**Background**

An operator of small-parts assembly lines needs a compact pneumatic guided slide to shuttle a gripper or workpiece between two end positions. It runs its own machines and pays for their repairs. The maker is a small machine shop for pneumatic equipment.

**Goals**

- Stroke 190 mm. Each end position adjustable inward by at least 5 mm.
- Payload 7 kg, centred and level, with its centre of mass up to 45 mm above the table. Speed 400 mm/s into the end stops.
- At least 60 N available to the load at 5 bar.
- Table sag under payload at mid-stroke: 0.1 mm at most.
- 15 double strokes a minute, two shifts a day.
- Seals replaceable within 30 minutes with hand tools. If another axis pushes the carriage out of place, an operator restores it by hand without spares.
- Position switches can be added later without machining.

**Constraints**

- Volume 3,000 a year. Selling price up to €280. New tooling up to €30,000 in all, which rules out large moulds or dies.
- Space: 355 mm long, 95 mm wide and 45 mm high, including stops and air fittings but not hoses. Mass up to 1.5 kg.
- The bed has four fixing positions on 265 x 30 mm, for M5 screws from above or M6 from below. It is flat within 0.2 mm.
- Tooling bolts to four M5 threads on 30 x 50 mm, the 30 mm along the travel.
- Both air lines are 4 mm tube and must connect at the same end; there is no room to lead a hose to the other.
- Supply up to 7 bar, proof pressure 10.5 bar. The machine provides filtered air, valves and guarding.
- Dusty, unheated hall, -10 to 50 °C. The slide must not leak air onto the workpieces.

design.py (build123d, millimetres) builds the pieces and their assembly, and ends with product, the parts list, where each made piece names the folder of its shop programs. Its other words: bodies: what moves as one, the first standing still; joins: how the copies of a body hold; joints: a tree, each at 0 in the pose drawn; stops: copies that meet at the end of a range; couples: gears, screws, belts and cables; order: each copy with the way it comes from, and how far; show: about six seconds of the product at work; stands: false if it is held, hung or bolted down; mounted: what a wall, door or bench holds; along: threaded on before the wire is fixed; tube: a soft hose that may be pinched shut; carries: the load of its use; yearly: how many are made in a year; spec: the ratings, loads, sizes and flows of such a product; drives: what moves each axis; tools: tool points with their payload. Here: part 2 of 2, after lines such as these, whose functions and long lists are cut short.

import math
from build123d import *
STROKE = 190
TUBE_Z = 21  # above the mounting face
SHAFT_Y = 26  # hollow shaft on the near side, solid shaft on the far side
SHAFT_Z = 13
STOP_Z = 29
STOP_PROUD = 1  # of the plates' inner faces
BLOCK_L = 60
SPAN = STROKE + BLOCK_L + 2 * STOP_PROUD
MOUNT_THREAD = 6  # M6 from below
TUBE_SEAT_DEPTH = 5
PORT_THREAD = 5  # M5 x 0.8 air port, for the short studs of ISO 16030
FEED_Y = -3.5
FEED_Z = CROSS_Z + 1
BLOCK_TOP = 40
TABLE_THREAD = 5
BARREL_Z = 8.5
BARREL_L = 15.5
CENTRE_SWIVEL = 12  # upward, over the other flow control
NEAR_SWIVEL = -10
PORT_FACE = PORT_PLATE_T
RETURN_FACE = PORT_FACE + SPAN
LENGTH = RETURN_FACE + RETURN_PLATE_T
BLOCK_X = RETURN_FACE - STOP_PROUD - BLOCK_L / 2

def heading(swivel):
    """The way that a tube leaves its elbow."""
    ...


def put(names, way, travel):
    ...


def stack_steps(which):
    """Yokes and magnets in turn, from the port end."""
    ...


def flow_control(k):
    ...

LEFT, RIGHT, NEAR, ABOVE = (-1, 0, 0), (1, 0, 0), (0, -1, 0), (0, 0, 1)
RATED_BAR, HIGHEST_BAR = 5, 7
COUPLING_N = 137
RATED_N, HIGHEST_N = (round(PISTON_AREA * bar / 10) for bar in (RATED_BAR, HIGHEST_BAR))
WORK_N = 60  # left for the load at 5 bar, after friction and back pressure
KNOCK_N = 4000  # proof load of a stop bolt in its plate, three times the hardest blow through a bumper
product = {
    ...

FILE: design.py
    "order": [
        {"group": "piston", "steps": [
            {"put": ["Piston end-1"]},
            put("Inner wear ring-1", RIGHT, 10),
            put("Piston shaft-1", RIGHT, 15),
            *stack_steps("Inner"),
            put("Inner wear ring-2", RIGHT, 15),
            put("Piston end-2", RIGHT, 15),
            put("Piston seal-1", LEFT, 15),
            put("Piston seal-2", RIGHT, 15),
            put("Damper-1", LEFT, 6),
            put("Damper-2", RIGHT, 6)]},
        {"group": "outer stack", "steps": [
            {"put": ["Sleeve-1"]},
            put("Outer wear ring-1", LEFT, 15),
            *stack_steps("Outer"),
            put("Outer wear ring-2", RIGHT, 15),
            put("Scraper-1", LEFT, 6),
            put("Scraper-2", RIGHT, 6)]},
        {"group": "carriage", "steps": [
            {"put": ["Carriage block-1"]},
            put("Bush-1, Bush-2", LEFT, 15),
            put("Bush-3, Bush-4", RIGHT, 15),
            put("Bumper-1", LEFT, 15),
            put("Bumper-2", RIGHT, 15),
            put("Switch magnet-1", NEAR, 6),
            put("Spacer-1", LEFT, 10),
            put("Circlip-1", LEFT, 10),
            put("@outer stack", RIGHT, BLOCK_L),
            put("Spacer-2", RIGHT, 10),
            put("Circlip-2", RIGHT, 10)]},
        {"group": "hollow shaft", "steps": [{"put": ["Hollow shaft-1"]}, put("Shaft O-ring-1", RIGHT, 12)]},
        {"group": "port plate", "steps": [{"put": ["Port plate-1"]}, put("Tube O-ring-1", RIGHT, 6)]},
        {"put": ["Return plate-1"]},
        put("Gasket-3, Gasket ring-3", NEAR, 8),
        put("Plug-1", NEAR, 10),
        put("Tube O-ring-2", LEFT, 6),
        put("@hollow shaft", LEFT, 15),
        put("Solid shaft-1", LEFT, 8),
        put("Return screw-1", RIGHT, 35),
        put("Cylinder tube-1", LEFT, 10),
        put("@carriage", LEFT, LENGTH),
        put("@piston", LEFT, LENGTH),
        put("@port plate", LEFT, 20),
        put("Port screw-1", LEFT, 25),
        put("Clamp screw-1", NEAR, 20),
        put("Short stop bolt-1", LEFT, 16),
        put("Long stop bolt-1", RIGHT, 26),
        put("Lock nut-1", LEFT, 12),
        put("Lock nut-2", RIGHT, 12),
        put("Gasket-1, Gasket ring-1", LEFT, 5),
        put("Gasket-2, Gasket ring-2", LEFT, 5),
        put(flow_control(2), LEFT, 10),
        put(flow_control(1), LEFT, 10),
        put("Near air tube-1", heading(NEAR_SWIVEL), 15),
        put("Centre air tube-1", heading(CENTRE_SWIVEL), 15),
        {"put": ["Tube marker-2"], "along": "Near air tube-1"},
        {"put": ["Tube marker-1"], "along": "Centre air tube-1"},
        put("Port tag-1, Port tag-2", ABOVE, 5),
    ],
    "show": [{"move": {"piston": STROKE}, "seconds": 1.2}, {"move": {"piston": STROKE}, "seconds": 0.4}, {"move": {"piston": 0}, "seconds": 1.2},
             {"move": {"piston": 0}, "seconds": 0.4}, {"move": {"piston": STROKE}, "seconds": 1.2}, {"move": {"piston": STROKE}, "seconds": 0.4}, {"move": {"piston": 0}, "seconds": 1.2}],
    "spec": {
        "grams": 1310,
        "size": [None, None, BLOCK_TOP],
        "mates": [["Carriage block-1", f"M{TABLE_THREAD}"], ["Port plate-1", f"M{MOUNT_THREAD}"], ["Return plate-1", f"M{MOUNT_THREAD}"],
                  ["Port plate-1", f"M{PORT_THREAD}"], ["Hollow shaft-1", f"M{PORT_THREAD}"]],
        "work": [{"drive": "piston", "by": "fluid", "out": "carriage", "travel": STROKE, "newtons": WORK_N, "rated": RATED_N}],
        "loads": [{"in": "Cylinder tube-1", "bar": 10.5}, {"in": "Hollow shaft-1", "bar": 10.5},
                  {"on": "Carriage block-1", "newtons": COUPLING_N, "way": list(RIGHT), "at": [BLOCK_X, 0, TUBE_Z]},
                  {"on": "Short stop bolt-1", "newtons": KNOCK_N, "way": list(LEFT), "at": [PORT_FACE + STOP_PROUD, SHAFT_Y, STOP_Z]},
                  {"on": "Long stop bolt-1", "newtons": KNOCK_N, "way": list(RIGHT), "at": [RETURN_FACE - STOP_PROUD, SHAFT_Y, STOP_Z]}],
        "flows": [{"of": "air", "bar": HIGHEST_BAR, "bore": 2, "in": list(Vector(-BARREL_Z, 0, TUBE_Z) + heading(CENTRE_SWIVEL) * BARREL_L), "out": [PORT_FACE + SPAN / 2, 0, TUBE_Z]},
                  {"of": "air", "bar": HIGHEST_BAR, "bore": 2, "in": list(Vector(-BARREL_Z, -SHAFT_Y, SHAFT_Z) + heading(NEAR_SWIVEL) * BARREL_L),
                   "out": [RETURN_FACE + TUBE_SEAT_DEPTH + 1, FEED_Y, FEED_Z]}],
    },
}
